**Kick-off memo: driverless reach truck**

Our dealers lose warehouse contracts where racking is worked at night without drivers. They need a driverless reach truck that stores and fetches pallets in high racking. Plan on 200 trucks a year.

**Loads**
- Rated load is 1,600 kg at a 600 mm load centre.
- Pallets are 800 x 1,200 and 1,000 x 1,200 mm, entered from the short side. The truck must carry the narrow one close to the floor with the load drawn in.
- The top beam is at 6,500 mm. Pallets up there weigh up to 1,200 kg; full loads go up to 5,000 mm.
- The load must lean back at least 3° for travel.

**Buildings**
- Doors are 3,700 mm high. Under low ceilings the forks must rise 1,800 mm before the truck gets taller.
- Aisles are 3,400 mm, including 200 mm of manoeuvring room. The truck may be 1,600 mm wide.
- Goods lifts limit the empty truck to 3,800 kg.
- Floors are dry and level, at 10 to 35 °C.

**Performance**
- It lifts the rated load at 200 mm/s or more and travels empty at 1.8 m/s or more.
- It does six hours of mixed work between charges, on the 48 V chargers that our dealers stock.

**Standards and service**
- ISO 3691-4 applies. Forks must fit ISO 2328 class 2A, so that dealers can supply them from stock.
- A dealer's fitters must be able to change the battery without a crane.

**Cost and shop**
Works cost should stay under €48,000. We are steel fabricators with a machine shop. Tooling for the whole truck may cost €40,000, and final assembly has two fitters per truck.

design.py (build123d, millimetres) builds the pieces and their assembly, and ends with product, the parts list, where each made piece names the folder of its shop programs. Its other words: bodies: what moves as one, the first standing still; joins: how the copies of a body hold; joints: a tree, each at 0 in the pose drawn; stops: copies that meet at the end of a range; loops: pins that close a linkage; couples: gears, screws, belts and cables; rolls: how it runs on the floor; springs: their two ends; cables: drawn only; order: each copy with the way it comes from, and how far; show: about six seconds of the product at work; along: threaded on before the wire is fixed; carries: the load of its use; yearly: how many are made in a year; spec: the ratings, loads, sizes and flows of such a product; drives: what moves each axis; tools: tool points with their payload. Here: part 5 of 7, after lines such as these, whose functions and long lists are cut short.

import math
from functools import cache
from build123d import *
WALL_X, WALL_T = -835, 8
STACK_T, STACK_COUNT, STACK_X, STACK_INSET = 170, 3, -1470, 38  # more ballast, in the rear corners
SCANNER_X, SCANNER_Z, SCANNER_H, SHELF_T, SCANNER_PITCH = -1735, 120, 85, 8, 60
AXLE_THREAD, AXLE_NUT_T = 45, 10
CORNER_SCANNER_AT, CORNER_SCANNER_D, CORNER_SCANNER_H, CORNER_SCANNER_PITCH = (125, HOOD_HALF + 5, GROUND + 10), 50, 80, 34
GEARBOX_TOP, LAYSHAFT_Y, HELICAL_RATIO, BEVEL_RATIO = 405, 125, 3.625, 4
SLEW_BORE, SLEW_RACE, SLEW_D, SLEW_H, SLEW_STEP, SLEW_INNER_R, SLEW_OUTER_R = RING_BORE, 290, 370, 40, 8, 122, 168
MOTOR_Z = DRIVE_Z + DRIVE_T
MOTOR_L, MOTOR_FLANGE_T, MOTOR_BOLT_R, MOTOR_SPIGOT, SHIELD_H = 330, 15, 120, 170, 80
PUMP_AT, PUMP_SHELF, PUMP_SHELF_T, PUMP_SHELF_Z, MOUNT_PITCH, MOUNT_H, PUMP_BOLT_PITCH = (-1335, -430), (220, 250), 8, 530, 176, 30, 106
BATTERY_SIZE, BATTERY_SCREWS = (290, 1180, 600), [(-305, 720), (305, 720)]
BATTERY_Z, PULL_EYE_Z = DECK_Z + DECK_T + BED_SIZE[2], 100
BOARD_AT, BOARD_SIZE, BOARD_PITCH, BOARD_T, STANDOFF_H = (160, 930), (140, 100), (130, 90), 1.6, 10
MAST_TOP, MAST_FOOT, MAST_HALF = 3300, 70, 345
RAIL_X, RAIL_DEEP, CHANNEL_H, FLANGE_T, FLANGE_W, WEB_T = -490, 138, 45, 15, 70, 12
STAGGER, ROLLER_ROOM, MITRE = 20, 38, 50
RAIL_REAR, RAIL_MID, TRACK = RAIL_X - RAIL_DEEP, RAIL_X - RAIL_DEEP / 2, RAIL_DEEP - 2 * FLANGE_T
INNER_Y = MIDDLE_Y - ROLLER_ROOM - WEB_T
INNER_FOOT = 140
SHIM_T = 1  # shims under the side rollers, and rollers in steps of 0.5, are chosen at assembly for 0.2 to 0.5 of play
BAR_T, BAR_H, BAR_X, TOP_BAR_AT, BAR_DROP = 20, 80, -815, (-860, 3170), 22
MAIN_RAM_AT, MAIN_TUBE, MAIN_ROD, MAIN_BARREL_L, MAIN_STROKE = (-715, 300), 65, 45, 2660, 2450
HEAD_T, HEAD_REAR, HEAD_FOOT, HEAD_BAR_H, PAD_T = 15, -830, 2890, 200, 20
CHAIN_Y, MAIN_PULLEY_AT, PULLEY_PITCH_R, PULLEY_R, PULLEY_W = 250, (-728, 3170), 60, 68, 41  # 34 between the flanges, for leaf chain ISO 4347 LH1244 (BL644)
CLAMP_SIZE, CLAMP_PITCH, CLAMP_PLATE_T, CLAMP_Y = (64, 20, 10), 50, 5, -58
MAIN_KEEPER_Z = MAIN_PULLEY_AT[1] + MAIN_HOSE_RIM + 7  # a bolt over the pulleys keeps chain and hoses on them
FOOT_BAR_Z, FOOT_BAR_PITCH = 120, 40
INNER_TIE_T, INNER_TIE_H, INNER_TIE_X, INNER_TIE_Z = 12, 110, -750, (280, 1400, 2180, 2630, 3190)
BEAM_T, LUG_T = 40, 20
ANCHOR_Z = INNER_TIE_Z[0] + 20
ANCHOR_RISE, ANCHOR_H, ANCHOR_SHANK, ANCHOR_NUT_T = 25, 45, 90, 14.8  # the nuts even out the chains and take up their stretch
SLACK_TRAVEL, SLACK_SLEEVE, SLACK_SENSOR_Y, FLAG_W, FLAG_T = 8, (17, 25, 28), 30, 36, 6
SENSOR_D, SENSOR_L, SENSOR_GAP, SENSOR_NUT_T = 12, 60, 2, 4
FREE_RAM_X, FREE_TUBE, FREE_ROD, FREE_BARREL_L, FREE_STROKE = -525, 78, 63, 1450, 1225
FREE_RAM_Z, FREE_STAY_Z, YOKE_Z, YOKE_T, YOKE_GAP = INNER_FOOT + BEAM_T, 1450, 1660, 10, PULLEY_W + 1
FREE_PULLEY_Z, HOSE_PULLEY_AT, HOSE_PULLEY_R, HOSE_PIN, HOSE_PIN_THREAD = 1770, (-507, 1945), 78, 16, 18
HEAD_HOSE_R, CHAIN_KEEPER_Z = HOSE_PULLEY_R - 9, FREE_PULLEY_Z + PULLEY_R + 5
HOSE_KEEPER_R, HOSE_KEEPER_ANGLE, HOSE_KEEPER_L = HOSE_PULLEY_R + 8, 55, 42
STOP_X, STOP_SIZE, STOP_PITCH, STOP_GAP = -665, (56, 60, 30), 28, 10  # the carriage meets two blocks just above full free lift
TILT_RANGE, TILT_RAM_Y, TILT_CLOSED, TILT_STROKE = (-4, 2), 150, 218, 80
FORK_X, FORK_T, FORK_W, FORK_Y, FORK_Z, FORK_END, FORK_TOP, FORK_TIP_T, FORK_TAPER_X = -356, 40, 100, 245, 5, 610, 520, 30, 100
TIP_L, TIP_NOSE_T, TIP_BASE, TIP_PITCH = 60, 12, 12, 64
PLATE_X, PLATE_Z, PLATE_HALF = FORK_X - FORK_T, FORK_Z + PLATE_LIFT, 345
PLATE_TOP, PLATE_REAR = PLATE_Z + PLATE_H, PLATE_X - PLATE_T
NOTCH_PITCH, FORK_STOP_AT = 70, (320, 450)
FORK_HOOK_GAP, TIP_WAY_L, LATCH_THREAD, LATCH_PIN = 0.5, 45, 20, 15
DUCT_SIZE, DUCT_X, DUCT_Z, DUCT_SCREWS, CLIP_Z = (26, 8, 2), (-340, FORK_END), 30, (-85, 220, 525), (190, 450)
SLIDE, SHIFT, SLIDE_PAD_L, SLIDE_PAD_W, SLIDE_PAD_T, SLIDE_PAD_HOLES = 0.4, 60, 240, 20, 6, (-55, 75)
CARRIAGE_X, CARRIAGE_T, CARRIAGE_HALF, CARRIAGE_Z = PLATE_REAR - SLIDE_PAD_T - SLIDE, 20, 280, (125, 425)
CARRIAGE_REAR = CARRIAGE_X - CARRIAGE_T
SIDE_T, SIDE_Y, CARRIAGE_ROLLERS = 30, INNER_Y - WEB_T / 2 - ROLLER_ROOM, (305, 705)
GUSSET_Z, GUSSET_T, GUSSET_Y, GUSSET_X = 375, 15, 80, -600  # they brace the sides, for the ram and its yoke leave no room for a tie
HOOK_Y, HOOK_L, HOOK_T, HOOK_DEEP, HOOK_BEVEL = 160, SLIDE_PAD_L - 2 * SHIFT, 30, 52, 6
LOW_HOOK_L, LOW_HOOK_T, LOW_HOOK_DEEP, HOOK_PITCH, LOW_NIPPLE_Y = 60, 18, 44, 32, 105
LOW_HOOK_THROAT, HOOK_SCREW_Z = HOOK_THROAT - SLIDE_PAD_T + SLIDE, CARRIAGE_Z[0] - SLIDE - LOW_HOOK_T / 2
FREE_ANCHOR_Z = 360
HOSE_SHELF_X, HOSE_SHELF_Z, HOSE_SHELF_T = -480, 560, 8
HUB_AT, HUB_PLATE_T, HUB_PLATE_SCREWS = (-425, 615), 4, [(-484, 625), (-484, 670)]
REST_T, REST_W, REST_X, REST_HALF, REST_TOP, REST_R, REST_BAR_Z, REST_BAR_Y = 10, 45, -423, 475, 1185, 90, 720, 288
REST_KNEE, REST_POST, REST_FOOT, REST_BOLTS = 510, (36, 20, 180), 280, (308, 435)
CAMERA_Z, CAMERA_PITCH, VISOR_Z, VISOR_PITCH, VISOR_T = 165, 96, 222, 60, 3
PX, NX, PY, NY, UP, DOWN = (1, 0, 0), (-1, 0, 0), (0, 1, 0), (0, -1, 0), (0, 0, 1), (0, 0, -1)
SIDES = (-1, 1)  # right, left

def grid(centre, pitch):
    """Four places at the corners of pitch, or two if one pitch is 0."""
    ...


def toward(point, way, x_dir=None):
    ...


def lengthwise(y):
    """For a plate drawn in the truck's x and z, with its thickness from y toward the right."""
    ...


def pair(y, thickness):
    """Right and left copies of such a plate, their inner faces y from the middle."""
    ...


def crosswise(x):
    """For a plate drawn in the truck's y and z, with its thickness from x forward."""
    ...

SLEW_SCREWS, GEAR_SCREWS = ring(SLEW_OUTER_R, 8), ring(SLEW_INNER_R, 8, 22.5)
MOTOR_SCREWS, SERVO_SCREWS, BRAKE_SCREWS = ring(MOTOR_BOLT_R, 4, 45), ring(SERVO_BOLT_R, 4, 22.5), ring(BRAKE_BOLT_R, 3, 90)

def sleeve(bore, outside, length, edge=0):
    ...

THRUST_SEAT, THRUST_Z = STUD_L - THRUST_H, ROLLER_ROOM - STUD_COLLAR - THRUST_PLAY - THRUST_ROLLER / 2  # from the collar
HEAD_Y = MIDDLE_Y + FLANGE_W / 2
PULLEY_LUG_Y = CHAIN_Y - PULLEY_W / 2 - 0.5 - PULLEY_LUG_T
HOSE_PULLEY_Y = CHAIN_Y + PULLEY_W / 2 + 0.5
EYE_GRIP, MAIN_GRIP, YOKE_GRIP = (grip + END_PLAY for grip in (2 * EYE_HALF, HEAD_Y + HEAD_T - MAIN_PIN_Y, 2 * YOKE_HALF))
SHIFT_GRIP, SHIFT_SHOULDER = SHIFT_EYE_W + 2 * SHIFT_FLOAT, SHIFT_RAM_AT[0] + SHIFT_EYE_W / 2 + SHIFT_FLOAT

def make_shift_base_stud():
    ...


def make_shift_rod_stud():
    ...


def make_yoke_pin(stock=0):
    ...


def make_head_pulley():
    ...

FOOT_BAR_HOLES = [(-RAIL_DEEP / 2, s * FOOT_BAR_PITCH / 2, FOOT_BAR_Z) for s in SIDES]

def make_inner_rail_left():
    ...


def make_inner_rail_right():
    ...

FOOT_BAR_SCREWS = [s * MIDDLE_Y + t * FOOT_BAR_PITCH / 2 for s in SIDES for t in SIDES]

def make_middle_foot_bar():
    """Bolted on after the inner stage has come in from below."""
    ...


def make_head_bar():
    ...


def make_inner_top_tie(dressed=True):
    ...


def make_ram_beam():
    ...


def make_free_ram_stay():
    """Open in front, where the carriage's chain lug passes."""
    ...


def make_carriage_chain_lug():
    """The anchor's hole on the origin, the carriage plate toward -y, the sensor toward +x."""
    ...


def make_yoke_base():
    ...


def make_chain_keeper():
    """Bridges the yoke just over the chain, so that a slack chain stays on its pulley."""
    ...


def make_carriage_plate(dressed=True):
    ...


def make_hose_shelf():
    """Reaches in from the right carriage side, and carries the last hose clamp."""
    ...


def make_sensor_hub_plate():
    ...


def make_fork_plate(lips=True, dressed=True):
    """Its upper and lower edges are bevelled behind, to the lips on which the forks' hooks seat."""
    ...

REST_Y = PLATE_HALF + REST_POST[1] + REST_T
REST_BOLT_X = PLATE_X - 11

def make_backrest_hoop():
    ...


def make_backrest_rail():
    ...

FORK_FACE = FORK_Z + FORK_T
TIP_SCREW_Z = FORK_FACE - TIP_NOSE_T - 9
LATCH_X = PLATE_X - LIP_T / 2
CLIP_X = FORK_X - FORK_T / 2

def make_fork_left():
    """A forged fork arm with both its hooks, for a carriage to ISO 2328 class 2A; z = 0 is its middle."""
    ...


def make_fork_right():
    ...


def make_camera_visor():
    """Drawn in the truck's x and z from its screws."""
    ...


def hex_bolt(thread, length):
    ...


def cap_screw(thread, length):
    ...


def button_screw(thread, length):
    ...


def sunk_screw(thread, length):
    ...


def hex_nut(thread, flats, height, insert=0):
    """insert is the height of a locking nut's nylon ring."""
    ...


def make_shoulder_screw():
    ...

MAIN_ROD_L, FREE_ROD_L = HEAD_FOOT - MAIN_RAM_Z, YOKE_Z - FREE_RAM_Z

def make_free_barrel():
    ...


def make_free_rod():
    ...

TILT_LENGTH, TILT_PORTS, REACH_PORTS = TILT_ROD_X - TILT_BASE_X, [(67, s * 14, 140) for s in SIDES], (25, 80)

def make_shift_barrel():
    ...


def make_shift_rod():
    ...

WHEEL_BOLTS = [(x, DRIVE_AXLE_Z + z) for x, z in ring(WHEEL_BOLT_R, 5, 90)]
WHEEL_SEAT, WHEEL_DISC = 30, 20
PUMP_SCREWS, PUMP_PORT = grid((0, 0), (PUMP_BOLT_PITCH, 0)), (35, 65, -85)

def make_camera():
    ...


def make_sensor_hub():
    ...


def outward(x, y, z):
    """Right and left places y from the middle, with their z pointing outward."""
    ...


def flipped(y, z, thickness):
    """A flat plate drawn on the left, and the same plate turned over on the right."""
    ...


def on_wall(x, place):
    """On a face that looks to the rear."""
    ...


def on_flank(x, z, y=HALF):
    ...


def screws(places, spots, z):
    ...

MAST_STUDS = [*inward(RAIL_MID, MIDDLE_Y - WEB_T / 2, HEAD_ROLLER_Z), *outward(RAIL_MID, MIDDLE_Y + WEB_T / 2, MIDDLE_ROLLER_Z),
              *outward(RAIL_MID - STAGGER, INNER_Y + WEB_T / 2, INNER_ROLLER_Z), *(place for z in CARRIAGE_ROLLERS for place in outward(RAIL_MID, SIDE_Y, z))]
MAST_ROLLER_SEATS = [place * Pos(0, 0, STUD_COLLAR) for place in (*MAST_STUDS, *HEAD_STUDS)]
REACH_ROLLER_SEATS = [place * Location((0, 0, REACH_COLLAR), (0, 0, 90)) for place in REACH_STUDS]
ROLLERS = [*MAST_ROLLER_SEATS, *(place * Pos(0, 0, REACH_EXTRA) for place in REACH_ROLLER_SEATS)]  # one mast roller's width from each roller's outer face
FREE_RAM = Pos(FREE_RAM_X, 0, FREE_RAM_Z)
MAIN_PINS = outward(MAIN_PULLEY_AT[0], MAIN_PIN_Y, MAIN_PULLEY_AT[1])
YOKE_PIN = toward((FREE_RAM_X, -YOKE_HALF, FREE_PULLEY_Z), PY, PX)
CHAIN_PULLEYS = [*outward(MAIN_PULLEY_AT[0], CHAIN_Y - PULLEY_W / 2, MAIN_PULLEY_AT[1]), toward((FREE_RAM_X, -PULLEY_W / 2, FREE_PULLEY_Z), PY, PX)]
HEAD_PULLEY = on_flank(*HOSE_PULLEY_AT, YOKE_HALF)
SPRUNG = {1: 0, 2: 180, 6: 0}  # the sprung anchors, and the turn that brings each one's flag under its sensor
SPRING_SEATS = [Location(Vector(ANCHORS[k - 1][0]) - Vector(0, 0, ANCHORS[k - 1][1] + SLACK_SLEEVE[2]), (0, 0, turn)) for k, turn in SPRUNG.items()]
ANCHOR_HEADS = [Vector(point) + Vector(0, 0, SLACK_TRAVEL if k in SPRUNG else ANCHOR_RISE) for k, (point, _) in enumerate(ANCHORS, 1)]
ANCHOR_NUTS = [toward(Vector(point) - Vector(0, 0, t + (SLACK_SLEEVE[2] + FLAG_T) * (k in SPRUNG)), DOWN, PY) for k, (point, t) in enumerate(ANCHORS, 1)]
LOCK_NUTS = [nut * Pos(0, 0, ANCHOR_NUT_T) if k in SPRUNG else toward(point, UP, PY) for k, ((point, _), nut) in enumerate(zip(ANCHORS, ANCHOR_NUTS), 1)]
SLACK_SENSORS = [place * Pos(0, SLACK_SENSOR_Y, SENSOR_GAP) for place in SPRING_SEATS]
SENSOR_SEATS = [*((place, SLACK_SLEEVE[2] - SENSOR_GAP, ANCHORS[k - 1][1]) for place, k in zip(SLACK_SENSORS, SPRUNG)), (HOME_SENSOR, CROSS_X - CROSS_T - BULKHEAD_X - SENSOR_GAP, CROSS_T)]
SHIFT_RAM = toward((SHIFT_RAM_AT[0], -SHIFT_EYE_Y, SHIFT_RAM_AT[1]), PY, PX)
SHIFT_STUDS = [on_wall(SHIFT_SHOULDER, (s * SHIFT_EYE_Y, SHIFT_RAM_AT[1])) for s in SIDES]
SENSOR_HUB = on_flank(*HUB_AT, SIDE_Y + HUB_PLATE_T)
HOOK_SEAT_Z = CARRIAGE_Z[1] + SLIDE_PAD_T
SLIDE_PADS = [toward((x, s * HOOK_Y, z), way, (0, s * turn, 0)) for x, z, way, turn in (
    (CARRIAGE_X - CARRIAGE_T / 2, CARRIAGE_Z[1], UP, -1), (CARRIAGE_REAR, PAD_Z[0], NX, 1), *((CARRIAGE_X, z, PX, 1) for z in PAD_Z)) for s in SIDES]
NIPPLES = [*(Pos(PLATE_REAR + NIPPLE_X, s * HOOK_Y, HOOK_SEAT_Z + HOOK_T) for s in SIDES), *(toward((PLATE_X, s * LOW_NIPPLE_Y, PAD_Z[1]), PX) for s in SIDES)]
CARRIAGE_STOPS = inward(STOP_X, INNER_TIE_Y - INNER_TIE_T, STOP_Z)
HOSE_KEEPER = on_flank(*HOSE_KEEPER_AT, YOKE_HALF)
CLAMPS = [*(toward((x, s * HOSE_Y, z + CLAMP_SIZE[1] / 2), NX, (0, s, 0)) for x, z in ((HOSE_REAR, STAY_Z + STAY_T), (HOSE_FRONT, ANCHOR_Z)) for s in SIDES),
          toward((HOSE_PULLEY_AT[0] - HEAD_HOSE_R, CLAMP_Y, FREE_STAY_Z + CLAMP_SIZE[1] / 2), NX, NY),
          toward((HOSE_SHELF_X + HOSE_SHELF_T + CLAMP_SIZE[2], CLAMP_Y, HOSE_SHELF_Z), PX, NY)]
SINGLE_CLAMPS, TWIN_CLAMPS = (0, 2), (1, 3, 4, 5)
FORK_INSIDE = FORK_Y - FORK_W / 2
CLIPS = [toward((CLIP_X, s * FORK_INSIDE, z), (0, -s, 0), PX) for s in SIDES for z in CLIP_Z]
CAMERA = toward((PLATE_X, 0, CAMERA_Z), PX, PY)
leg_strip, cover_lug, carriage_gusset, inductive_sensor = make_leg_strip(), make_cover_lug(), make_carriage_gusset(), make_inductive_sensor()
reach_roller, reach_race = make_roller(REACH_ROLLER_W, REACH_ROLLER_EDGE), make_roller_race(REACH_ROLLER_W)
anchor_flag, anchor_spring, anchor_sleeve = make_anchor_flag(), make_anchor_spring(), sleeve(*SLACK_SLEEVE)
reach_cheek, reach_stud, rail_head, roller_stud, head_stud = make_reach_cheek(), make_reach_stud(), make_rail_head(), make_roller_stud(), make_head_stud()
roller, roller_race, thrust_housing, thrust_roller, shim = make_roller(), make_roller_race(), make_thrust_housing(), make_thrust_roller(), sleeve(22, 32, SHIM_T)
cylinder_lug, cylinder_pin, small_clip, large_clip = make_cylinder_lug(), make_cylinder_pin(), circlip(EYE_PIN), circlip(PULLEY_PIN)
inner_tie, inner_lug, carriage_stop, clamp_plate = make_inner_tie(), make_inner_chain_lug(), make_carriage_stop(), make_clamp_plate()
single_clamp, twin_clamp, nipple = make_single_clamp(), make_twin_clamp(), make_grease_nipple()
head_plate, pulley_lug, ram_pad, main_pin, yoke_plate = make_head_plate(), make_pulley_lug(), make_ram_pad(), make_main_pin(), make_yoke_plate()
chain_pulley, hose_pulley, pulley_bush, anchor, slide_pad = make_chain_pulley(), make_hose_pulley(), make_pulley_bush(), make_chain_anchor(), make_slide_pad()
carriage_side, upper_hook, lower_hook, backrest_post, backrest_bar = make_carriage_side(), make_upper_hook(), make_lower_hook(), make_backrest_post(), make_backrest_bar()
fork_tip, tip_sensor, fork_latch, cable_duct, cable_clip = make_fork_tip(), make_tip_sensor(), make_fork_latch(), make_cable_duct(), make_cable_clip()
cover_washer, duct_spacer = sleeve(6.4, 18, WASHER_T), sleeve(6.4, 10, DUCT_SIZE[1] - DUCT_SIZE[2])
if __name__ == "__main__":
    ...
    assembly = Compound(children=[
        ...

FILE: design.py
        Pos(RAIL_REAR - STAGGER - BAR_T / 2, 0, FOOT_BAR_Z) * make_middle_foot_bar(),  # Middle foot bar-1
        *[on_wall(RAIL_REAR - STAGGER - BAR_T, (y, FOOT_BAR_Z)) * hex_bolt(12, 35) for y in FOOT_BAR_SCREWS],  # Foot bar screw
        *[place * head_plate for place in pair(HEAD_Y, HEAD_T)],  # Head plate
        Pos(HEAD_REAR + HEAD_T / 2, 0, MAST_TOP - 10 - HEAD_BAR_H / 2) * make_head_bar(),  # Head bar-1
        *[place * pulley_lug for place in outward(MAIN_PULLEY_AT[0], PULLEY_LUG_Y, MAIN_PULLEY_AT[1])],  # Pulley lug
        *[Location((MAIN_RAM_AT[0], s * MAIN_RAM_AT[1], HEAD_FOOT), (0, 0, 90 - 90 * s)) * ram_pad for s in SIDES],  # Ram pad
        *[place * roller_stud for place in MAST_STUDS],  # Roller stud
        *[place * roller_race for place in MAST_ROLLER_SEATS],  # Roller race
        *[place * roller for place in MAST_ROLLER_SEATS],  # Roller
        *[place * reach_race for place in REACH_ROLLER_SEATS],  # Reach roller race
        *[place * reach_roller for place in REACH_ROLLER_SEATS],  # Reach roller
        *[place * Pos(0, 0, THRUST_SEAT - SHIM_T) * shim for place in ROLLERS],  # Roller shim
        *[place * thrust_housing for place in ROLLERS],  # Side roller housing
        *[place * thrust_roller for place in ROLLERS],  # Side roller
        *[place * main_pin for place in MAIN_PINS],  # Main pulley pin
        *[place * chain_pulley for place in CHAIN_PULLEYS],  # Chain pulley
        *[place * Pos(0, 0, 0.5) * pulley_bush for place in CHAIN_PULLEYS],  # Pulley bush
        *[place * hose_pulley for place in outward(MAIN_PULLEY_AT[0], HOSE_PULLEY_Y, MAIN_PULLEY_AT[1])],  # Hose pulley
        *[place * hex_bolt(10, 100) for place in outward(MAIN_PULLEY_AT[0], HEAD_Y + HEAD_T, MAIN_KEEPER_Z)],  # Keeper bolt
        *[place * large_clip for place in (*screws(MAIN_PINS, [(0, 0)], MAIN_GRIP), YOKE_PIN * Pos(0, 0, YOKE_GRIP))],  # Pulley pin circlip
        *[Pos(point) * anchor for point in ANCHOR_HEADS],  # Chain anchor
        *[place * hex_nut(16, 24, 8) for place in LOCK_NUTS],  # Anchor lock nut
        *[place * hex_nut(16, 24, ANCHOR_NUT_T) for place in ANCHOR_NUTS],  # Anchor nut
        *[place * anchor_sleeve for place in SPRING_SEATS],  # Anchor sleeve
        *[place * anchor_spring for place in SPRING_SEATS],  # Anchor spring
        *[place * Pos(0, 0, -FLAG_T) * anchor_flag for place in SPRING_SEATS],  # Anchor flag
        *[place * inductive_sensor for place in SLACK_SENSORS],  # Slack chain sensor
        *[place * Pos(0, 0, z) * hex_nut(SENSOR_D, 17, SENSOR_NUT_T) for place, gap, t in SENSOR_SEATS for z in (gap - SENSOR_NUT_T, gap + t)],  # Sensor nut
        *[place * Pos(0, 0, -CLAMP_SIZE[2] - CLAMP_PLATE_T) * clamp_plate for place in CLAMPS[:-1]],  # Clamp plate
        *[CLAMPS[k] * Rot(turn, 0, 0) * single_clamp for k in SINGLE_CLAMPS for turn in (180, 0)],  # Single clamp
        *[CLAMPS[k] * Rot(turn, 0, 0) * twin_clamp for k in TWIN_CLAMPS for turn in (180, 0)],  # Twin clamp
        *[place * button_screw(5, 25) for place in screws(CLAMPS, grid((0, 0), (CLAMP_PITCH, 0)), CLAMP_SIZE[2])],  # Clamp screw

        Pos(RAIL_MID, -INNER_Y, 0) * make_inner_rail_right(),  # Inner rail right-1
        Pos(RAIL_MID, INNER_Y, 0) * make_inner_rail_left(),  # Inner rail left-1
        *[Pos(0, 0, z) * inner_tie for z in INNER_TIE_Z[:-1]],  # Inner tie
        Pos(0, 0, INNER_TIE_Z[-1]) * make_inner_top_tie(),  # Inner top tie-1
        *[place * carriage_stop for place in CARRIAGE_STOPS],  # Carriage stop
        *[place * hex_bolt(12, 40) for place in screws(CARRIAGE_STOPS, grid((0, 0), (STOP_PITCH, 0)), STOP_SIZE[2])],  # Stop screw
        Pos(0, 0, INNER_FOOT) * make_ram_beam(),  # Ram beam-1
        Pos(0, 0, FREE_STAY_Z - INNER_TIE_T) * make_free_ram_stay(),  # Free ram stay-1
        *[place * inner_lug for place in flipped(0, ANCHOR_Z, LUG_T)],  # Inner chain lug
        FREE_RAM * make_free_barrel(),  # Free ram barrel-1
        FREE_RAM * make_free_rod(),  # Free ram rod-1
        FREE_RAM * Pos(0, 0, -BEAM_T) * Rot(180, 0, 0) * hex_bolt(16, 65),  # Free ram foot screw-1
        Pos(FREE_RAM_X, 0, YOKE_Z) * make_yoke_base(),  # Yoke base-1
        *[place * yoke_plate for place in pair(YOKE_GAP / 2, YOKE_T)],  # Yoke plate
        Pos(FREE_RAM_X, 0, CHAIN_KEEPER_Z) * make_chain_keeper(),  # Chain keeper-1
        Pos(FREE_RAM_X, 0, YOKE_Z + PAD_T) * cap_screw(16, 45),  # Yoke screw-1
        YOKE_PIN * make_yoke_pin(),  # Yoke pin-1
        HEAD_PULLEY * Pos(0, 0, 0.3) * make_head_pulley(),  # Head pulley-1
        HEAD_PULLEY * make_shoulder_screw(),  # Head pulley screw-1
        HEAD_PULLEY * Pos(0, 0, -YOKE_T) * Rot(180, 0, 0) * hex_nut(12, 18, 6),  # Head pulley nut-1
        HOSE_KEEPER * sleeve(8.4, 12, HOSE_KEEPER_L),  # Hose keeper-1
        HOSE_KEEPER * Pos(0, 0, HOSE_KEEPER_L) * cap_screw(8, 50),  # Hose keeper screw-1

        crosswise(CARRIAGE_REAR) * make_carriage_plate(),  # Carriage plate-1
        *[place * carriage_side for place in pair(SIDE_Y - SIDE_T, SIDE_T)],  # Carriage side
        *[place * carriage_gusset for place in flipped(0, GUSSET_Z, GUSSET_T)],  # Carriage gusset
        Location((FREE_RAM_X + PULLEY_PITCH_R, 0, FREE_ANCHOR_Z), (0, 0, 90)) * make_carriage_chain_lug(),  # Carriage chain lug-1
        Pos(0, 0, HOSE_SHELF_Z) * crosswise(HOSE_SHELF_X) * make_hose_shelf(),  # Hose shelf-1
        lengthwise(-SIDE_Y) * make_sensor_hub_plate(),  # Sensor hub plate-1
        *[on_flank(x, z, SIDE_Y + HUB_PLATE_T) * button_screw(6, 16) for x, z in HUB_PLATE_SCREWS],  # Hub plate screw
        SENSOR_HUB * make_sensor_hub(),  # Sensor hub-1
        SENSOR_HUB * Pos(0, 0, 24) * cap_screw(6, 35),  # Sensor hub screw-1
        toward((HUB_AT[0], -SIDE_Y, HUB_AT[1]), PY, UP) * hex_nut(6, 10, 5.2, 1.8),  # Sensor hub nut-1
        SHIFT_RAM * make_shift_barrel(),  # Shift cylinder barrel-1
        SHIFT_RAM * make_shift_rod(),  # Shift cylinder rod-1
        SHIFT_STUDS[0] * make_shift_base_stud(),  # Shift base stud-1
        SHIFT_STUDS[1] * make_shift_rod_stud(),  # Shift rod stud-1
        *[place * Pos(0, 0, SHIFT_GRIP) * small_clip for place in SHIFT_STUDS],  # Shift stud circlip
        crosswise(PLATE_REAR) * make_fork_plate(),  # Fork plate-1
        *[toward((PLATE_REAR, s * HOOK_Y, HOOK_SEAT_Z), NY, PX) * upper_hook for s in SIDES],  # Upper hook
        *[place * slide_pad for place in SLIDE_PADS],  # Slide pad
        *[place * sunk_screw(6, 12) for place in screws(SLIDE_PADS, [(u, 0) for u in SLIDE_PAD_HOLES], SLIDE_PAD_T - 1)],  # Pad screw
        *[place * nipple for place in NIPPLES],  # Grease nipple
        *[toward((PLATE_REAR, s * HOOK_Y, CARRIAGE_Z[0] - SLIDE), PY, PX) * lower_hook for s in SIDES],  # Lower hook
        *[on_wall(PLATE_REAR - LOW_HOOK_DEEP, p) * cap_screw(8, 55) for s in SIDES for p in grid((s * HOOK_Y, HOOK_SCREW_Z), (HOOK_PITCH, 0))],  # Hook screw
        *[Pos(PLATE_X, s * (PLATE_HALF + REST_POST[1] / 2), REST_FOOT) * backrest_post for s in SIDES],  # Backrest post
        *[toward((PLATE_X, s * FORK_STOP_AT[0], FORK_STOP_AT[1]), PX) * cap_screw(12, 16) for s in SIDES],  # Fork stop screw
        crosswise(REST_X) * make_backrest_hoop(),  # Backrest hoop-1
        Location((REST_X + REST_W / 2, 0, REST_BAR_Z), (0, 90, 0)) * make_backrest_rail(),  # Backrest rail-1
        *[toward((REST_X + REST_W / 2, s * REST_BAR_Y, (REST_TOP + REST_BAR_Z - REST_T / 2) / 2), PX, PY) * backrest_bar for s in SIDES],  # Backrest bar
        *[toward((REST_BOLT_X, s * REST_Y, z), (0, s, 0)) * hex_bolt(10, 25) for s in SIDES for z in REST_BOLTS],  # Backrest bolt
        CAMERA * make_camera(),  # Pallet camera-1
        *[place * cap_screw(5, 35) for place in screws([CAMERA], grid((0, 0), (CAMERA_PITCH, 0)), 24)],  # Camera screw
        toward((PLATE_X, 0, VISOR_Z), NY, PX) * make_camera_visor(),  # Camera visor-1
        *[toward((PLATE_X + VISOR_T, s * VISOR_PITCH / 2, VISOR_Z), PX) * button_screw(5, 12) for s in SIDES],  # Visor screw
        lengthwise(-FORK_Y) * make_fork_right(),  # Fork right-1
        lengthwise(FORK_Y) * make_fork_left(),  # Fork left-1
        *[Pos(LATCH_X, s * FORK_Y, FORK_TOP) * fork_latch for s in SIDES],  # Fork latch
        *[Pos(FORK_END, s * FORK_Y, FORK_FACE) * fork_tip for s in SIDES],  # Fork tip
        *[toward((FORK_END + TIP_BASE, s * FORK_Y + t * TIP_PITCH / 2, TIP_SCREW_Z), PX) * cap_screw(8, 30) for s in SIDES for t in SIDES],  # Fork tip screw
        *[toward((FORK_END, s * FORK_Y, TIP_SCREW_Z), PX) * tip_sensor for s in SIDES],  # Fork tip sensor
        *[place * cable_duct for place in outward(0, FORK_INSIDE - DUCT_SIZE[1], DUCT_Z)],  # Cable duct
        *[toward((x, s * (FORK_INSIDE - DUCT_SIZE[1]), DUCT_Z), (0, -s, 0)) * button_screw(6, 20) for s in SIDES for x in DUCT_SCREWS],  # Duct screw
        *[toward((x, s * FORK_INSIDE, DUCT_Z), (0, -s, 0)) * duct_spacer for s in SIDES for x in DUCT_SCREWS],  # Duct spacer
        *[place * cable_clip for place in CLIPS],  # Cable clip
        *[place * Pos(0, 0, 2) * hex_bolt(6, 12) for place in CLIPS],  # Clip screw
    ])


# Pieces

S355, S235, C45, ALLOY, CASE, DC01 = "structural steel S355", "mild steel S235", "steel C45", "alloy steel 42CrMo4", "case-hardening steel 16MnCr5", "steel DC01"
GREY, BLACK, WHITE, ZINC = "#48525c paint", "#26262a paint", "#f6f6f2 plastic", "zinc steel"


def made(material, finish, *names):
    return {name: {"folder": name.lower().replace(" ", "_"), "material": material, "finish": finish} for name in names}


def bought(name, grams, finish, material="steel", threads=()):
    return {"bought": name, "grams": grams, "finish": finish, "material": material, **({"threads": list(threads)} if threads else {})}


def thread(diameter, mouth, way, depth, male=False, pitch=None):
    coarse = {3: 0.5, 4: 0.7, 6: 1, 8: 1.25, 10: 1.5, 12: 1.75, 16: 2}
    return {"male": male, "d": diameter, "pitch": pitch or coarse[diameter], "from": list(Vector(mouth)), "to": list(Vector(mouth) + Vector(way) * depth)}


GEARBOX = "helical-bevel wheel gearbox 14.5:1, 1,500 N m, oil filled"
TRACTION = "induction motor 48 V 6.5 kW, 40 N m, with sensor bearing and thermistor"
BRAKE = "spring-applied brake 100 N m, 24 V 55 W, with hand release"
SERVO_UNIT = "steering servo 48 V 750 W with 40:1 planetary gearbox and two-channel absolute encoder"
PUMP_UNIT = "pump motor 48 V 8.6 kW with thermistor"
SLEWING = "four-point slewing bearing 200 x 370 x 48, sealed, with ground centring diameters"
WHEEL_BEARING = "ball bearing 6210-2RS C4"  # it keeps its running clearance with both rings pressed
MAIN_RAM = "hydraulic cylinder, single-acting, 45 x 2450, 200 bar, with hose-burst valve in its base"
FREE_LIFT_RAM = "hydraulic cylinder, single-acting, 63 x 1225, 200 bar, with hose-burst valve in its base"
REACH_CYLINDER = "hydraulic cylinder 50/30 x 600, mid flange, cushioned, 200 bar"
TILT_CYLINDER = "hydraulic cylinder 50/30 x 80, eye ends for 25 mm pins, load-holding valves, 200 bar"
SHIFT_CYLINDER = "hydraulic cylinder 40/20 x 120, eye ends for 25 mm pins, with stroke sensor, 200 bar"
LASER = "navigation laser scanner, 360 degrees, 24 V 10 W, Ethernet"
CHARGING = "charging contact block 48 V 100 A"
ROLLER = "sealed mast roller bearing 50 x 107.5 x 31"
WIDE_ROLLER = "sealed mast roller bearing 50 x 107.5 x 42"
INDUCTIVE = "inductive safety sensor M12 x 1, 4 mm range, two channels, PL d, 24 V 0.5 W"
SIDE_ROLLER = "side roller insert 34 x 20 for a combined mast bearing, needle roller 20 x 14"
FORK = "fork arm 100 x 40, ISO 2328 class 2A, 1,000 kg at 600 mm, forged, quenched and tempered 42CrMo4, drilled by its maker for tip sensor and duct"
HATCH = "quarter-turn inspection hatch 200 mm"
CONTROL_THREAD = [thread(22, (0, 0, 0), DOWN, 18, True, 1.5)]
SCREWS = {
    "ISO7380 M4x10": ["Panel screw"], "ISO7380 M5x12": ["Charging block screw", "Visor screw"], "ISO7380 M5x25": ["Clamp screw"],
    "ISO7380 M6x6": ["Guard plug"], "ISO7380 M6x10": ["Flank tab screw"], "ISO7380 M6x12": ["Pod screw", "Rear cover screw", "Leg strip screw"],
    "ISO7380 M6x16": ["Top cover screw", "Flank screw", "Hub plate screw"], "ISO7380 M6x20": ["Duct screw"], "ISO7380 M6x25": ["Rail end screw"],
    "ISO10642 M4x16": ["Corner scanner screw"], "ISO10642 M6x12": ["Carrier screw", "Pad screw"], "ISO10642 M6x20": ["Pod frame screw"], "ISO10642 M10x45": ["Axle screw"],
    "ISO4762 M3x6": ["Board screw"], "ISO4762 M4x35": ["Fan screw"], "ISO4762 M5x12": ["Safety edge screw"],
    "ISO4762 M5x25": ["Tilt sensor screw"], "ISO4762 M5x35": ["Camera screw"], "ISO4762 M6x12": ["Heat sink screw"], "ISO4762 M6x16": ["Controller screw", "Deck screw", "Laser screw"],
    "ISO4762 M6x20": ["Bumper screw", "Isolator screw", "Wire sensor screw"], "ISO4762 M6x35": ["Sensor hub screw"], "ISO4762 M6x60": ["Scanner screw"],
    "ISO4762 M8x12": ["Track screw"], "ISO4762 M8x16": ["Strap screw"],
    "ISO4762 M8x25": ["Mount screw", "Valve screw", "Control plate screw"], "ISO4762 M8x30": ["Steering motor screw", "Fork tip screw"],
    "ISO4762 M8x50": ["Manifold screw", "Hose keeper screw"], "ISO4762 M8x55": ["Hook screw"], "ISO4762 M8x90": ["Brake screw"],
    "ISO4762 M10x35": ["Pump screw"], "ISO4762 M12x16": ["Fork stop screw"], "ISO4762 M12x35": ["Motor screw"],
    "ISO4762 M12x70": ["Ring gear screw"], "ISO4762 M16x35": ["Head stud screw"], "ISO4762 M16x45": ["Main ram head screw", "Yoke screw"],
    "ISO4017 M5x30": ["Guard screw"], "ISO4017 M6x12": ["Clip screw"], "ISO4017 M10x25": ["Pinion screw", "Backrest bolt"], "ISO4017 M10x100": ["Keeper bolt"],
    "ISO4017 M12x30": ["Reach cylinder screw"], "ISO4017 M12x35": ["Foot bar screw"], "ISO4017 M12x40": ["Wheel bolt", "Battery screw", "Trunnion screw", "Stop screw"],
    "ISO4017 M12x45": ["Slewing screw"], "ISO4017 M16x45": ["Main ram foot screw"], "ISO4017 M16x65": ["Free ram foot screw"],
    "ISO4032 M16": ["Anchor nut"], "ISO4035 M16": ["Anchor lock nut"], "ISO4035 M12": ["Head pulley nut"],
    "ISO10511 M4": ["Panel nut"], "ISO7040 M6": ["Sensor hub nut"], "ISO2338 4x10": ["Laser dowel"],
}


def fork(hand):
    """hand is 1 for the left fork and -1 for the right."""
    side = [*((x, DUCT_Z) for x in DUCT_SCREWS), *((CLIP_X, z) for z in CLIP_Z)]
    return bought(FORK, 43000, BLACK, ALLOY, [thread(LATCH_THREAD, (LATCH_X, FORK_TOP, 0), NY, FORK_TOP - PLATE_TOP, pitch=1.5),
                                              *(thread(8, (FORK_END, TIP_SCREW_Z, s * TIP_PITCH / 2), NX, 21) for s in SIDES),
                                              *(thread(6, (*p, hand * FORK_W / 2), (0, 0, -hand), 15) for p in side)])


def mast_profile(foot, threads=()):
    length = MAST_TOP - foot
    return bought(f"hot-rolled mast I profile 138 x 70 x {length}, for 107.5 rollers, straightened, cut, notched and drilled by its mill", round(26.7 * length, -2), BLACK, S355, threads)


pieces = {
    **made(S355, GREY, "Skirt", "Bulkhead", "Leg plate", "Leg top", "Reach rail right", "Reach rail left", "Rail end", "Battery deck", "Front wall", "Top deck", "Cover post",
           "Drive cheek", "Bay floor", "Drive plate", "Scanner shelf", "Scanner foot"),
    **made(S235, GREY, "Hood right", "Hood left", "Hood cheek", "Hood segment", "Pod post", "Pump shelf", "Pump shelf leg", "Ballast right", "Ballast left", "Corner ballast",
           "Scanner lug", "Battery stop", "Carrier tray", "Air bar", "Flank pad", "Cover bow", "Stop bracket", "Cover lug"),
    **made(DC01, GREY, "Flank right", "Flank left"),
    **made(DC01, BLACK, "Button panel", "Camera visor", "Leg strip"),
    **made(DC01, ZINC, "Tank strap"),
    **made(S235, ZINC, "Pod frame", "Sensor hub plate", "Bearing spacer", "Anchor flag"),
    **made("spring steel", "steel", "Anchor spring"),
    **made("ABS", WHITE, "Rear cover", "Top cover", "Pod", "Pod tray"),
    **made("HDPE", "#e4e2d6 plastic", "Oil tank"),
    **made("aluminium 5052-H32", "aluminium", "Control plate"),
    **made("FR4", "green", "Valve driver board"),
    **made("cast iron", "#2e3033 paint", "Wheel hub"),
    **made(ALLOY, "blackened steel", "Stub axle", "Cylinder pin", "Main pulley pin", "Yoke pin"),
    **made(C45, "steel", "Ring gear"),
    **made(CASE, "steel", "Steering pinion"),
    **made(C45, BLACK, "Trunnion", "Chain pulley"),
    **made("acetal (POM)", "#26262a plastic", "Hose pulley", "Head pulley"),
    **made(S235, BLACK, "Pulley guard", "Cable duct", "Backrest hoop", "Backrest rail", "Backrest bar", "Carrier shelf", "Clamp plate"),
    **made(S355, BLACK, "Reach cheek", "Reach cross plate", "Reach floor", "Reach bracket", "Reach stud", "Cylinder lug", "Outer rail right", "Outer rail left", "Tie plate",
           "Top tie plate right", "Top tie plate left", "Tie bar", "Foot side", "Foot bar", "Foot plate", "Ram stay", "Trunnion boss", "Rail head", "Head stud",
           "Middle foot bar", "Head plate", "Head bar", "Pulley lug", "Ram pad", "Roller stud",
           "Inner tie", "Inner top tie", "Carriage stop", "Ram beam", "Free ram stay", "Hose shelf", "Inner chain lug",
           "Yoke base", "Yoke plate", "Chain keeper", "Carriage plate", "Carriage side", "Carriage chain lug", "Fork plate", "Upper hook", "Lower hook", "Backrest post", "Fork tip",
           "Carriage gusset", "Shift base stud", "Shift rod stud"),
    **{f"Middle rail {hand}": mast_profile(MAST_FOOT, [thread(12, mouth, PX, FLANGE_T) for mouth in FOOT_BAR_HOLES]) for hand in ("right", "left")},
    **{f"Inner rail {hand}": mast_profile(INNER_FOOT) for hand in ("right", "left")},
    "Fork right": fork(-1),
    "Fork left": fork(1),
    **{name: {"bought": size, "finish": ZINC} for size, names in SCREWS.items() for name in names},
    "Load tyre": bought("polyurethane tread 300 x 108 x 250, 93 Shore A, 2,700 kg, cast on the primed hub by a tyre maker", 2900, "#dd8a4a plastic", "polyurethane"),
    "Wheel bearing inner": bought(WHEEL_BEARING, 190, "steel"),
    "Wheel bearing outer": bought(WHEEL_BEARING, 270, "steel"),
    "Axle nut": bought("self-locking shaft nut M45 x 1.5", 110, "blackened steel", threads=[thread(AXLE_THREAD, (0, 0, 0), UP, AXLE_NUT_T, pitch=1.5)]),
    "Gearbox housing": bought(GEARBOX, 38000, "#303236 paint", "ductile iron", [thread(12, (x, y, GEARBOX_TOP), DOWN, 24) for x, y in GEAR_SCREWS]),
    "Gearbox input": bought(GEARBOX, 700, "steel"),
    "Gearbox layshaft": bought(GEARBOX, 5500, "steel"),
    "Gearbox output": bought(GEARBOX, 6500, "steel", threads=[thread(12, (x, WHEEL_SEAT, z), PY, 20) for x, z in WHEEL_BOLTS]),
    "Drive wheel": bought("polyurethane drive wheel 343 x 140 on an iron rim, 5 bolts, 3,000 kg", 24000, "#dd8a4a plastic", "polyurethane on iron"),
    "Slewing bearing inner": bought(SLEWING, 9500, "steel"),

    "Slewing bearing outer": bought(SLEWING, 12000, "steel", threads=[thread(12, (x, y, SLEW_H + SLEW_STEP), DOWN, 28) for x, y in SLEW_SCREWS]),
    "Traction motor": bought(TRACTION, 32000, BLACK),
    "Traction end shield": bought(TRACTION, 3000, "aluminium", "aluminium", [thread(8, (x, y, SHIELD_H), DOWN, 20) for x, y in BRAKE_SCREWS]),
    "Traction rotor": bought(TRACTION, 15000, "steel"),
    "Brake body": bought(BRAKE, 8400, ZINC),
    "Brake disc": bought(BRAKE, 800, "blackened steel"),
    "Steering motor": bought(SERVO_UNIT, 7000, "aluminium", "aluminium"),
    "Steering shaft": bought(SERVO_UNIT, 1100, "steel", threads=[thread(10, (0, 0, GEARBOX_TOP - MOTOR_Z + 0.5), UP, 23)]),
    "Pinion washer": bought("shaft end washer 11 x 40 x 4", 36, ZINC),
    "Rubber mount": bought("rubber buffer 40 x 30, M8 stud and tapped hole", 80, "black rubber", "rubber NR on steel plates",
                           [thread(8, (0, 0, 0), DOWN, 10, True), thread(8, (0, 0, MOUNT_H), DOWN, 12)]),
    "Pump motor": bought(PUMP_UNIT, 46000, BLACK, threads=[thread(10, (x, y, 0), UP, 25) for x, y in PUMP_SCREWS]),
    "Pump end shield": bought(PUMP_UNIT, 3000, "aluminium", "aluminium"),
    "Gear pump": bought("gear pump 16 cm3, 210 bar", 3800, "aluminium", "aluminium"),
    "Return filter": bought("tank-top return filter 60 l/min with suction pipe and snap-in seal", 900, "aluminium", "aluminium"),
    "Filler cap": bought("snap-in filler breather cap 40 mm", 70, "red plastic", "PA6"),
    "Valve bank": bought("proportional valve bank, 5 sections, 60 l/min, 200 bar relief, load-holding valves, lowering screw, 24 V coils, two-channel PL d pressure sensor",
                         11000, "blackened steel"),
    "Reach cylinder barrel": bought(REACH_CYLINDER, 7500, BLACK),
    "Reach cylinder rod": bought(REACH_CYLINDER, 4500, "chrome"),
    "Tilt cylinder barrel": bought(TILT_CYLINDER, 3200, BLACK),
    "Tilt cylinder rod": bought(TILT_CYLINDER, 1300, "chrome"),
    "Main ram barrel": bought(MAIN_RAM, 20000, BLACK, threads=[thread(16, (0, 0, 0), UP, 30)]),
    "Main ram rod": bought(MAIN_RAM, 34500, "chrome", threads=[thread(16, (0, 0, MAIN_ROD_L), DOWN, 30)]),
    "Free ram barrel": bought(FREE_LIFT_RAM, 14000, "#9a9ca0 paint", threads=[thread(16, (0, 0, 0), UP, 30)]),
    "Free ram rod": bought(FREE_LIFT_RAM, 35000, "chrome", threads=[thread(16, (0, 0, FREE_ROD_L), DOWN, 30)]),
    "Shift cylinder barrel": bought(SHIFT_CYLINDER, 1700, BLACK),
    "Shift cylinder rod": bought(SHIFT_CYLINDER, 700, "chrome"),
    "Battery": bought("lithium iron phosphate battery 48 V 400 Ah in a steel case, with protection, thermistors, 320 A socket and switched charging socket", 550000, "#34383d paint",
                      threads=[*(thread(12, (0, y, z - BATTERY_Z), PX, 25) for y, z in BATTERY_SCREWS), thread(12, (BATTERY_SIZE[0] / 2, -BATTERY_SIZE[1] / 2, PULL_EYE_Z), PY, 25)]),
    "Battery plug": bought("traction battery plug 320 A with pilot contacts, keyed", 450, "black plastic", "PA6"),
    "Roller track": bought("heavy roller track 60 x 40 x 1170, 18 steel rollers on needle bearings, 150 kg a roller", 6500, ZINC),
    "Pulling eye": bought("eye bolt DIN 580 M12", 180, ZINC, threads=[thread(12, (0, 0, 0), DOWN, 20.5, True)]),
    "Isolator": bought("battery isolator switch 48 V 350 A, lockable knob", 450, "red plastic", "PA6"),
    "Heat sink": bought("finned heat sink 470 x 230 x 23, 0.07 K/W in forced air, with thermal paste", 2800, "aluminium", "aluminium"),
    "Air seal": bought("self-adhesive foam strip 25 x 10", 15, "black rubber", "foam"),
    "Inverter": bought("AC motor inverter 48 V 350 A, CAN, pre-charge from its key input, safe torque off, brake output", 2900, "black plastic", "aluminium"),
    "Main contactor": bought("contactor 48 V 400 A, 24 V coil, 10 A auxiliary contact", 700, "black plastic", "PA6"),
    "Main fuse": bought("fuse 300 A 80 V in a holder", 200, "black plastic", "PA6"),
    "Branch fuse": bought("fuse 30 A 80 V in a holder", 50, "black plastic", "PA6"),
    "Key fuse": bought("fuse 10 A 80 V in a holder", 50, "black plastic", "PA6"),
    "Key relay": bought("relay 80 V DC 15 A, 24 V coil with diode", 80, "black plastic", "PA6"),
    "Steering drive": bought("servo drive 48 V 25 A, 50 A peak for 10 s, CAN", 800, "#3c4a5c paint", "aluminium"),
    "Converter": bought("DC converter 48 V to 24 V 20 A, fused, with enable input", 1200, "aluminium", "aluminium"),
    "Navigation computer": bought("fanless vehicle computer 24 V 40 W with Ethernet switch", 2400, "aluminium", "aluminium"),
    "Safety controller": bought("safety controller 24 V 10 W, PL d", 800, "yellow plastic", "PC"),
    "Radio": bought("Wi-Fi client 24 V 5 W", 400, "grey plastic", "ABS"),
    "Standoff": bought("hexagon standoff M3 x 10, male-female", 2, "brass", "brass", [thread(3, (0, 0, 0), DOWN, 6, True), thread(3, (0, 0, STANDOFF_H), DOWN, 7)]),
    "Fan": bought("fan 80 x 25, 24 V 5 W", 95, "black plastic", "PBT"),
    "Fan guard": bought("wire finger guard 80 mm", 18, "chrome"),
    "Safety scanner": bought("safety laser scanner 275 degrees, 24 V 4 W", 700, "#e5b800 plastic", "aluminium", [thread(6, (x, y, 0), UP, 14) for x, y in grid((0, 0), (0, SCANNER_PITCH))]),
    "Bumper": bought("safety edge 50 x 44 on an aluminium carrier, bent to order", 6000, "#2c2c2e plastic", "EPDM on aluminium"),
    "Hood safety edge": bought("safety edge 30 x 30 x 280 on an aluminium carrier", 220, "#2c2c2e plastic", "EPDM on aluminium"),
    "Corner scanner": bought("compact safety laser scanner 270 degrees, 24 V 3 W, PL d", 280, "aluminium", "aluminium",
                             [thread(4, (x, y, 0), UP, 11) for x, y in grid((0, 0), (CORNER_SCANNER_PITCH, 0))]),
    **{name: bought(INDUCTIVE, 30, "chrome", "brass", [thread(SENSOR_D, (0, 0, 0), UP, SENSOR_L, True, 1)]) for name in ("Slack chain sensor", "Reach home sensor")},
    "Sensor nut": bought("fixing nut M12 x 1, sold with the sensor", 4, "chrome", "brass", [thread(SENSOR_D, (0, 0, 0), UP, SENSOR_NUT_T, pitch=1)]),
    "Charging block": bought(CHARGING, 400, "black plastic", "PA6"),
    "Charging contact": bought(CHARGING, 25, "brass", "brass"),
    "Legend plate": bought("stop legend plate 54 mm", 3, "yellow plastic", "PC"),
    "Stop button": bought("emergency stop head 22 mm, 40 mm mushroom, twist release", 30, "red plastic", "PA6", CONTROL_THREAD),
    "Mode selector": bought("key selector head 22 mm, 3 positions: off, by hand, automatic", 20, "black plastic", "PA6", CONTROL_THREAD),
    "Push button": bought("push button head 22 mm, metal", 25, "chrome", "zinc", CONTROL_THREAD),
    "Switch block": bought("contact block with fixing ring, 2 contacts, 24 V 3 A", 32, "grey plastic", "PA6", [thread(22, (0, 0, 0), DOWN, 18, pitch=1.5)]),
    "Sounder": bought("voice sounder 24 V 5 W with adhesive gasket", 180, "black plastic", "ABS"),
    "Status lamp": bought("LED lamp 12 mm, 24 V 0.3 W", 8, "black plastic", "PC", [thread(12, (0, 0, 0), DOWN, 15, True, 1)]),
    "Lamp nut": bought("fixing ring M12 x 1, sold with the lamp", 2, "black plastic", "PA6", [thread(12, (0, 0, 0), UP, 6, pitch=1)]),
    "Laser base": bought(LASER, 500, "black plastic", "aluminium"),
    "Laser window": bought(LASER, 200, "#b0201c plastic", "PC"),
    "Laser cap": bought(LASER, 100, "black plastic", "PC"),
    "Draw-wire sensor": bought("safety draw-wire encoder, two channels, CANopen Safety, PL d, 24 V 1 W", 900, "aluminium", "aluminium"),
    "Tilt sensor": bought("safety inclination sensor, two channels, CANopen Safety, PL d, 24 V 1 W", 90, "#55565a plastic", "PA6"),
    "Roller race": bought(ROLLER, 350, "steel"),
    "Roller": bought(ROLLER, 1300, "steel"),
    "Reach roller race": bought(WIDE_ROLLER, 470, "steel"),
    "Reach roller": bought(WIDE_ROLLER, 1800, "steel"),
    "Side roller housing": bought(SIDE_ROLLER, 95, "steel"),
    "Side roller": bought(SIDE_ROLLER, 35, "steel"),
    "Roller shim": bought("shim ring DIN 988 22 x 32 x 1", 3, "steel"),
    "Slide pad": bought("bronze wear strip 240 x 20 x 6 with graphite plugs and grease grooves", 240, "bronze", "bronze"),
    "Grease nipple": bought("grease nipple DIN 71412 A M6", 3, ZINC, threads=[thread(6, (0, 0, 0), DOWN, 5.5, True)]),
    "Single clamp": bought("hose clamp half, for one 16 mm hose", 10, "black plastic", "PP"),
    "Twin clamp": bought("hose clamp half, for a twin hose and a 7 mm cable", 9, "black plastic", "PP"),
    "Hose keeper": bought("spacer sleeve 8.4 x 12 x 42", 19, ZINC),
    "Carrier end": bought("end bracket with strain relief for an energy chain 62 x 50, R100", 50, "black plastic", "PA6-GF30"),
    "Hatch ring": bought(HATCH, 110, WHITE, "ABS"),
    "Hatch lid": bought(HATCH, 200, WHITE, "ABS"),
    "Hatch gasket": {**bought("double-sided foam gasket 1.5 mm, sold with the hatch", 3, "white plastic", "foam"), "flexible": True},
    "Flank peg": bought("headed locating stud 10 x 2.2, M6", 9, ZINC, threads=[thread(6, (0, 0, 0), DOWN, WALL_T, True)]),
    "Trunnion bush": bought("wrapped bush 50 x 55 x 15, bronze and PTFE lined", 50, "bronze", "bronze"),
    "Trunnion washer": bought("thrust washer 50 x 78 x 2, bronze and PTFE lined", 42, "bronze", "bronze"),
    "Trunnion shim": bought("pack of shim rings DIN 988 50 x 62, 0.1 to 2 thick", 30, "steel"),
    "Pulley bush": bought("wrapped bush 35 x 39 x 40, bronze and PTFE lined", 72, "bronze", "bronze"),
    **{name: {**bought("shaft circlip DIN 471 25 x 1.2", 2, "blackened steel", "spring steel"), "flexible": True} for name in ("Cylinder pin circlip", "Shift stud circlip")},
    "Pulley pin circlip": {**bought("shaft circlip DIN 471 35 x 1.5", 4, "blackened steel", "spring steel"), "flexible": True},
    "Chain anchor": bought("leaf chain anchor BL644, M16", 330, "blackened steel", threads=[thread(16, (0, 0, -5), DOWN, ANCHOR_SHANK - 5, True)]),
    "Anchor sleeve": bought("spacer sleeve 17 x 25 x 28", 58, ZINC),
    "Head pulley screw": bought("shoulder screw ISO 7379 16 x 40, M12", 110, ZINC, threads=[thread(12, (0, 0, 0), DOWN, HOSE_PIN_THREAD, True)]),
    "Sensor hub": bought("sensor distribution box, 6 rear entries, IP67", 110, "aluminium", "aluminium"),
    "Hose manifold": bought("hydraulic distribution block, 5 lines into 14 ports at 34 mm pitch or more, 250 bar", 1900, "aluminium", "aluminium"),
    "Mast junction box": bought("junction box 190 x 110 with 10 glands, IP67", 450, "grey plastic", "PC"),
    "Pallet camera": bought("3D pallet camera 24 V 6 W, Ethernet", 250, "#3a3c40 paint", "aluminium"),
    "Fork latch": bought("fork latch M20 x 1.5, sprung 15 mm pin", 150, ZINC, threads=[thread(LATCH_THREAD, (0, 0, 0), DOWN, FORK_TOP - PLATE_TOP - 10, True, 1.5)]),
    "Fork tip sensor": bought("photoelectric sensor M12 x 1, 24 V 0.5 W", 20, "chrome", "brass", [thread(12, (0, 0, 0), UP, 30, True, 1)]),
    "Pod gasket": {**bought("double-sided foam tape 20 x 1.5", 20, "white plastic", "foam"), "flexible": True},
    "Duct spacer": bought("spacer sleeve 6.4 x 10 x 6", 2, ZINC),
    **{name: bought("large washer ISO 7093 M6", 3, ZINC) for name in ("Cover washer", "Rear cover washer")},
    **{f"{name} grommet": bought(f"rubber grommet for a {size} mm hole", size / 4, "black rubber", "rubber EPDM")
       for name, size in (("Hood", 16), ("Leg", 40), ("Loom", 50))},
    "Hose grommet": bought("oblong rubber grommet for a 42 x 56 mm hole", 15, "black rubber", "rubber EPDM"),
    "Cable clip": bought("P-clip 6 mm, M6", 5, ZINC),
}


# Bodies and joins


def n(name, *numbers):
    """The copies of a piece by their numbers; one number alone counts from 1."""
    return [f"{name}-{k}" for k in (numbers if len(numbers) > 1 else range(1, (numbers or (1,))[0] + 1))]


def only(number, *names):
    return [f"{name}-{number}" for name in names]


def first(*names):
    return only(1, *names)


def two(*names):
    return each(names, 2)


def each(names, *numbers):
    return [copy for name in names for copy in n(name, *numbers)]


def joined(how, *pairs):
    """Each pair is two copies, or two lists that are matched in turn (the shorter one repeats)."""
    lists = [[side if isinstance(side, list) else [side] for side in pair] for pair in pairs]
    return [[a[k % len(a)], b[k % len(b)], how] for a, b in lists for k in range(max(len(a), len(b)))]


REACH_RAILS, HOODS, OUTER_RAILS = first("Reach rail right", "Reach rail left"), first("Hood right", "Hood left"), first("Outer rail right", "Outer rail left")
MIDDLE_RAILS, INNER_RAILS = (first(f"{stage} rail right", f"{stage} rail left") for stage in ("Middle", "Inner"))
TOP_TIES, BALLAST = first("Top tie plate right", "Top tie plate left"), first("Ballast right", "Ballast left")
ANCHOR_SET, SPRUNG_SET = ("Chain anchor", "Anchor lock nut", "Anchor nut"), ("Anchor sleeve", "Anchor flag")
# each sprung anchor's body, the body that holds it, and the plate that it passes through
SPRUNG_ANCHORS = [("right anchor", "outer mast", "Ram stay-1"), ("left anchor", "outer mast", "Ram stay-2"), ("carriage anchor", "fork carriage", "Carriage chain lug-1")]
RACES, RIMS = [*n("Roller race", 12), *n("Reach roller race", 4)], [*n("Roller", 12), *n("Reach roller", 4)]
STUDS = [*n("Roller stud", 10), *two("Head stud"), *n("Reach stud", 4)]
ROLLER_HOSTS = [*["middle mast"] * 4, *["inner mast"] * 2, *["fork carriage"] * 4, *["outer mast"] * 2, *["reach carriage"] * 4]


def on_studs(host):
    return [copy for k, body in enumerate(ROLLER_HOSTS, 1) if body == host for copy in (STUDS[k - 1], RACES[k - 1], *only(k, "Roller shim", "Side roller housing"))]


def clamp(k):
    """The lower half, the upper half and both screws of a hose clamp."""
    name, kinds = ("Single clamp", SINGLE_CLAMPS) if k in SINGLE_CLAMPS else ("Twin clamp", TWIN_CLAMPS)
    return [*n(name, 2 * kinds.index(k) + 1, 2 * kinds.index(k) + 2), *n("Clamp screw", 2 * k + 1, 2 * k + 2)]


bodies = {
    "chassis": first("Skirt"),
    "steered unit": [*first("Gearbox housing", "Ring gear", "Slewing bearing inner"), *n("Ring gear screw", 8)],
    "drive wheel": [*first("Gearbox output", "Drive wheel"), *n("Wheel bolt", 5)],
    "layshaft": first("Gearbox layshaft"),
    "traction rotor": first("Traction rotor", "Gearbox input", "Brake disc"),
    "steering pinion": first("Steering shaft", "Steering pinion", "Pinion washer", "Pinion screw"),
    "right wheel": [*first("Wheel hub", "Load tyre"), *n("Wheel bearing outer", 1, 3)],
    "left wheel": [*only(2, "Wheel hub", "Load tyre"), *n("Wheel bearing outer", 2, 4)],
    "reach carriage": [*first("Reach cross plate", "Reach floor", "Reach bracket", "Carrier shelf", "Reach cylinder rod", "Draw-wire sensor"), "Carrier end-2", *n("Carrier screw", 3, 4),
                       *two("Reach cheek", "Trunnion", "Wire sensor screw"), *on_studs("reach carriage"), *n("Cylinder lug", 6), *n("Cylinder pin", 3), *n("Cylinder pin circlip", 3),
                       *n("Trunnion screw", 8), *two("Trunnion washer", "Trunnion shim"), "Reach home sensor-1", *n("Sensor nut", 7, 8)],
    "right tilt barrel": ["Tilt cylinder barrel-1"], "right tilt rod": ["Tilt cylinder rod-1"],
    "left tilt barrel": ["Tilt cylinder barrel-2"], "left tilt rod": ["Tilt cylinder rod-2"],
    "outer mast": [*OUTER_RAILS, *TOP_TIES, *first("Foot plate", "Tilt sensor", "Hose manifold", "Mast junction box"), *n("Manifold screw", 4),
                   *n("Tie plate", 4), *n("Tie bar", 3), *n("Foot side", 4), *n("Guard screw", 4), *two("Guard plug"), *n("Draw-wire sensor", 2, 3), *clamp(0), *clamp(1),
                   *two("Foot bar", "Ram stay", "Clamp plate", "Trunnion boss", "Trunnion bush", "Rail head", "Head stud screw", "Pulley guard", "Tilt sensor screw", "Main ram barrel",
                        "Main ram foot screw", "Anchor spring", "Slack chain sensor"), *n("Sensor nut", 4),
                   *n("Cylinder lug", 7, 8, 9, 10), *n("Cylinder pin", 4, 5), *n("Cylinder pin circlip", 4, 5), *n("Wire sensor screw", 3, 4, 5, 6), *on_studs("outer mast")],
    "middle mast": [*MIDDLE_RAILS, *first("Middle foot bar", "Head bar"), *n("Foot bar screw", 4), *on_studs("middle mast"),
                    *two("Head plate", "Pulley lug", "Ram pad", "Main pulley pin", "Pulley pin circlip", "Keeper bolt", "Main ram rod", "Main ram head screw")],
    "inner mast": [*INNER_RAILS, *first("Ram beam", "Inner top tie", "Free ram stay", "Free ram barrel", "Free ram foot screw"), *n("Inner tie", 4), *on_studs("inner mast"),
                   *two("Inner chain lug", "Carriage stop"), *n("Stop screw", 4), *each(ANCHOR_SET, 3, 4, 5), *n("Clamp plate", 3, 4, 5), *clamp(2), *clamp(3), *clamp(4)],
    "yoke": [*first("Free ram rod", "Yoke base", "Chain keeper", "Yoke screw", "Yoke pin", "Head pulley screw", "Head pulley nut", "Hose keeper", "Hose keeper screw"),
             *two("Yoke plate"), "Pulley pin circlip-3"],
    "right chain pulley": only(1, "Chain pulley", "Pulley bush"), "left chain pulley": only(2, "Chain pulley", "Pulley bush"), "yoke pulley": only(3, "Chain pulley", "Pulley bush"),
    "right hose pulley": ["Hose pulley-1"], "left hose pulley": ["Hose pulley-2"], "head pulley": ["Head pulley-1"],
    "fork carriage": [*first("Carriage plate", "Carriage chain lug", "Hose shelf", "Sensor hub plate", "Sensor hub", "Sensor hub screw", "Sensor hub nut"),
                      *first("Shift base stud", "Shift stud circlip"), *two("Carriage side", "Carriage gusset", "Hub plate screw"),
                      *only(3, "Anchor spring", "Slack chain sensor"), *n("Sensor nut", 5, 6), *on_studs("fork carriage"), *clamp(5), *n("Slide pad", 8), *n("Pad screw", 16)],
    "shift barrel": first("Shift cylinder barrel"), "shift rod": first("Shift cylinder rod"),
    **{body: [*only(number, *ANCHOR_SET), *only(k, *SPRUNG_SET)] for k, (number, (body, *_)) in enumerate(zip(SPRUNG, SPRUNG_ANCHORS), 1)},
    **{f"roller {k}": [rim] for k, rim in enumerate(RIMS, 1)},
    **{f"side roller {k}": [f"Side roller-{k}"] for k in range(1, len(ROLLERS) + 1)},
    "forks": [*first("Fork plate", "Shift rod stud", "Backrest hoop", "Backrest rail", "Pallet camera", "Camera visor", "Fork right", "Fork left"), "Shift stud circlip-2",
              *two("Backrest post", "Fork stop screw", "Backrest bar", "Camera screw", "Visor screw", "Fork latch", "Fork tip", "Fork tip sensor", "Cable duct"),
              *two("Upper hook", "Lower hook"), *n("Grease nipple", 4), *n("Hook screw", 4), *n("Backrest bolt", 4), *n("Fork tip screw", 4),
              *n("Duct screw", 6), *n("Duct spacer", 6), *n("Cable clip", 4), *n("Clip screw", 4)],
}

joins = [
    *joined("weld", ("Bulkhead-1", [*first("Skirt", "Battery deck", "Top deck", "Drive plate", "Carrier tray"), *two("Leg plate", "Cover post", "Drive cheek", "Bay floor", "Air bar"),
                                    *BALLAST, *REACH_RAILS]),
            ("Skirt-1", [*two("Leg top", "Cover post", "Bay floor"), *first("Scanner shelf", "Scanner foot"), *HOODS]),
            (two("Leg plate"), [*two("Leg top"), *REACH_RAILS]), (HOODS, [*two("Hood cheek", "Hood segment", "Leg top"), *REACH_RAILS]), (two("Hood segment"), REACH_RAILS),
            (two("Hood cheek"), two("Scanner lug")), ("Leg plate-2", "Carrier tray-1"), (n("Cover post", 1, 1, 2, 2), n("Flank pad", 4)),
            ("Cover bow-1", [*two("Cover post"), "Stop bracket-1"]), ("Skirt-1", two("Cover lug")),
            ("Battery deck-1", [*two("Leg plate"), *first("Front wall", "Battery stop")]), ("Top deck-1", ["Front wall-1", *n("Pod post", 4)]),
            (two("Drive cheek"), "Drive plate-1"), (two("Bay floor"), [*two("Drive cheek"), *BALLAST]), (two("Pump shelf leg"), "Bay floor-1"), (two("Pump shelf leg"), "Pump shelf-1"),
            ([*two("Bay floor"), *n("Corner ballast", 2 * STACK_COUNT - 2)], n("Corner ballast", 2 * STACK_COUNT)),
            # reach carriage
            (two("Reach cheek"), "Reach cross plate-1"), (two("Reach cheek"), "Reach floor-1"), (two("Reach cheek"), n("Reach stud", 4)), ("Reach cheek-2", "Carrier shelf-1"),
            ("Reach bracket-1", ["Reach cheek-2", "Reach floor-1", *two("Cylinder lug")]), ("Reach cross plate-1", ["Reach floor-1", *n("Cylinder lug", 3, 4, 5, 6)]),
            # outer mast
            (OUTER_RAILS, [*n("Tie plate", 4), *n("Foot side", 4), *TOP_TIES, *two("Trunnion boss", "Rail head")]),
            (n("Tie plate", 4), n("Tie bar", 1, 1, 2, 2)), (TOP_TIES, "Tie bar-3"), (two("Rail head"), TOP_TIES),
            (n("Foot side", 4), n("Foot bar", 1, 1, 2, 2)), ("Foot plate-1", [*two("Foot side"), "Foot bar-1"]), ("Foot bar-1", n("Cylinder lug", 7, 8, 9, 10)),
            (two("Ram stay"), "Tie bar-2"), (two("Ram stay"), n("Tie plate", 3, 4)), ([*two("Ram stay", "Inner chain lug"), "Free ram stay-1"], n("Clamp plate", 5)),
            # middle mast
            (MIDDLE_RAILS, [*n("Roller stud", 4), *two("Head plate")]), (two("Head plate"), two("Ram pad")),
            ("Head bar-1", two("Head plate", "Pulley lug")),
            # inner mast and yoke
            (INNER_RAILS, n("Roller stud", 5, 6)), *((rail, [*n("Inner tie", 4), *first("Inner top tie", "Ram beam")]) for rail in INNER_RAILS),
            ("Inner tie-1", two("Inner chain lug")), ("Inner tie-2", "Free ram stay-1"), ("Yoke base-1", two("Yoke plate")), ("Chain keeper-1", two("Yoke plate")),
            # fork carriage
            ("Carriage plate-1", [*two("Carriage side", "Carriage gusset"), *first("Carriage chain lug", "Shift base stud")]),
            (two("Carriage side"), [*n("Roller stud", 7, 8, 9, 10), *two("Carriage gusset")]), ("Carriage side-1", "Hose shelf-1"), ("Fork plate-1", "Shift rod stud-1"),
            ("Fork plate-1", two("Upper hook", "Backrest post")), ("Backrest hoop-1", ["Backrest rail-1", *two("Backrest bar")]), ("Backrest rail-1", two("Backrest bar"))),
    *joined("press", (two("Wheel hub"), n("Wheel bearing outer", 4)), (two("Stub axle"), n("Wheel bearing inner", 4)),
            (STUDS, RACES), (STUDS, n("Side roller housing", 16)), ("Charging block-1", two("Charging contact")), ("Battery-1", two("Battery plug")),
            (two("Trunnion boss"), two("Trunnion bush")), (n("Chain pulley", 3), n("Pulley bush", 3)), ("Pod frame-1", two("Laser dowel"))),
    *joined("snap", (n("Cylinder pin circlip", 5), n("Cylinder pin", 5)), (n("Pulley pin circlip", 3), [*two("Main pulley pin"), "Yoke pin-1"]),
            (two("Shift stud circlip"), first("Shift base stud", "Shift rod stud")), (first("Return filter", "Filler cap"), "Oil tank-1")),
    *joined("clamp", ("Tank strap-1", "Oil tank-1")),
    *joined("glue", ("Flank right-1", "Sounder-1"), ("Pod gasket-1", first("Top cover", "Pod tray")), ("Bulkhead-1", "Air seal-1"),
            ("Top cover-1", two("Hatch gasket")), (two("Hatch gasket"), two("Hatch ring"))),
    *joined("glue", (two("Wheel hub"), two("Load tyre"))),  # the tread bonds to the primed rim as it cures
]


# Axes


def hinge(name, on, moves, at, axis, **more):
    return {"name": name, "type": "hinge", "on": on, "moves": moves, "at": list(at), "axis": list(axis), **more}


def slide(name, on, moves, at, axis, low, high, **more):
    return {**hinge(name, on, moves, at, axis, **more), "type": "slide", "range": [low, high]}


def on_pin(place, y):
    return (place[0], y, place[1])


HANDS = tuple(zip(SIDES, ("right", "left"), (1, 2)))
RAISED = {"free lift": 150}
TILT_DRAWN = TILT_LENGTH - TILT_CLOSED
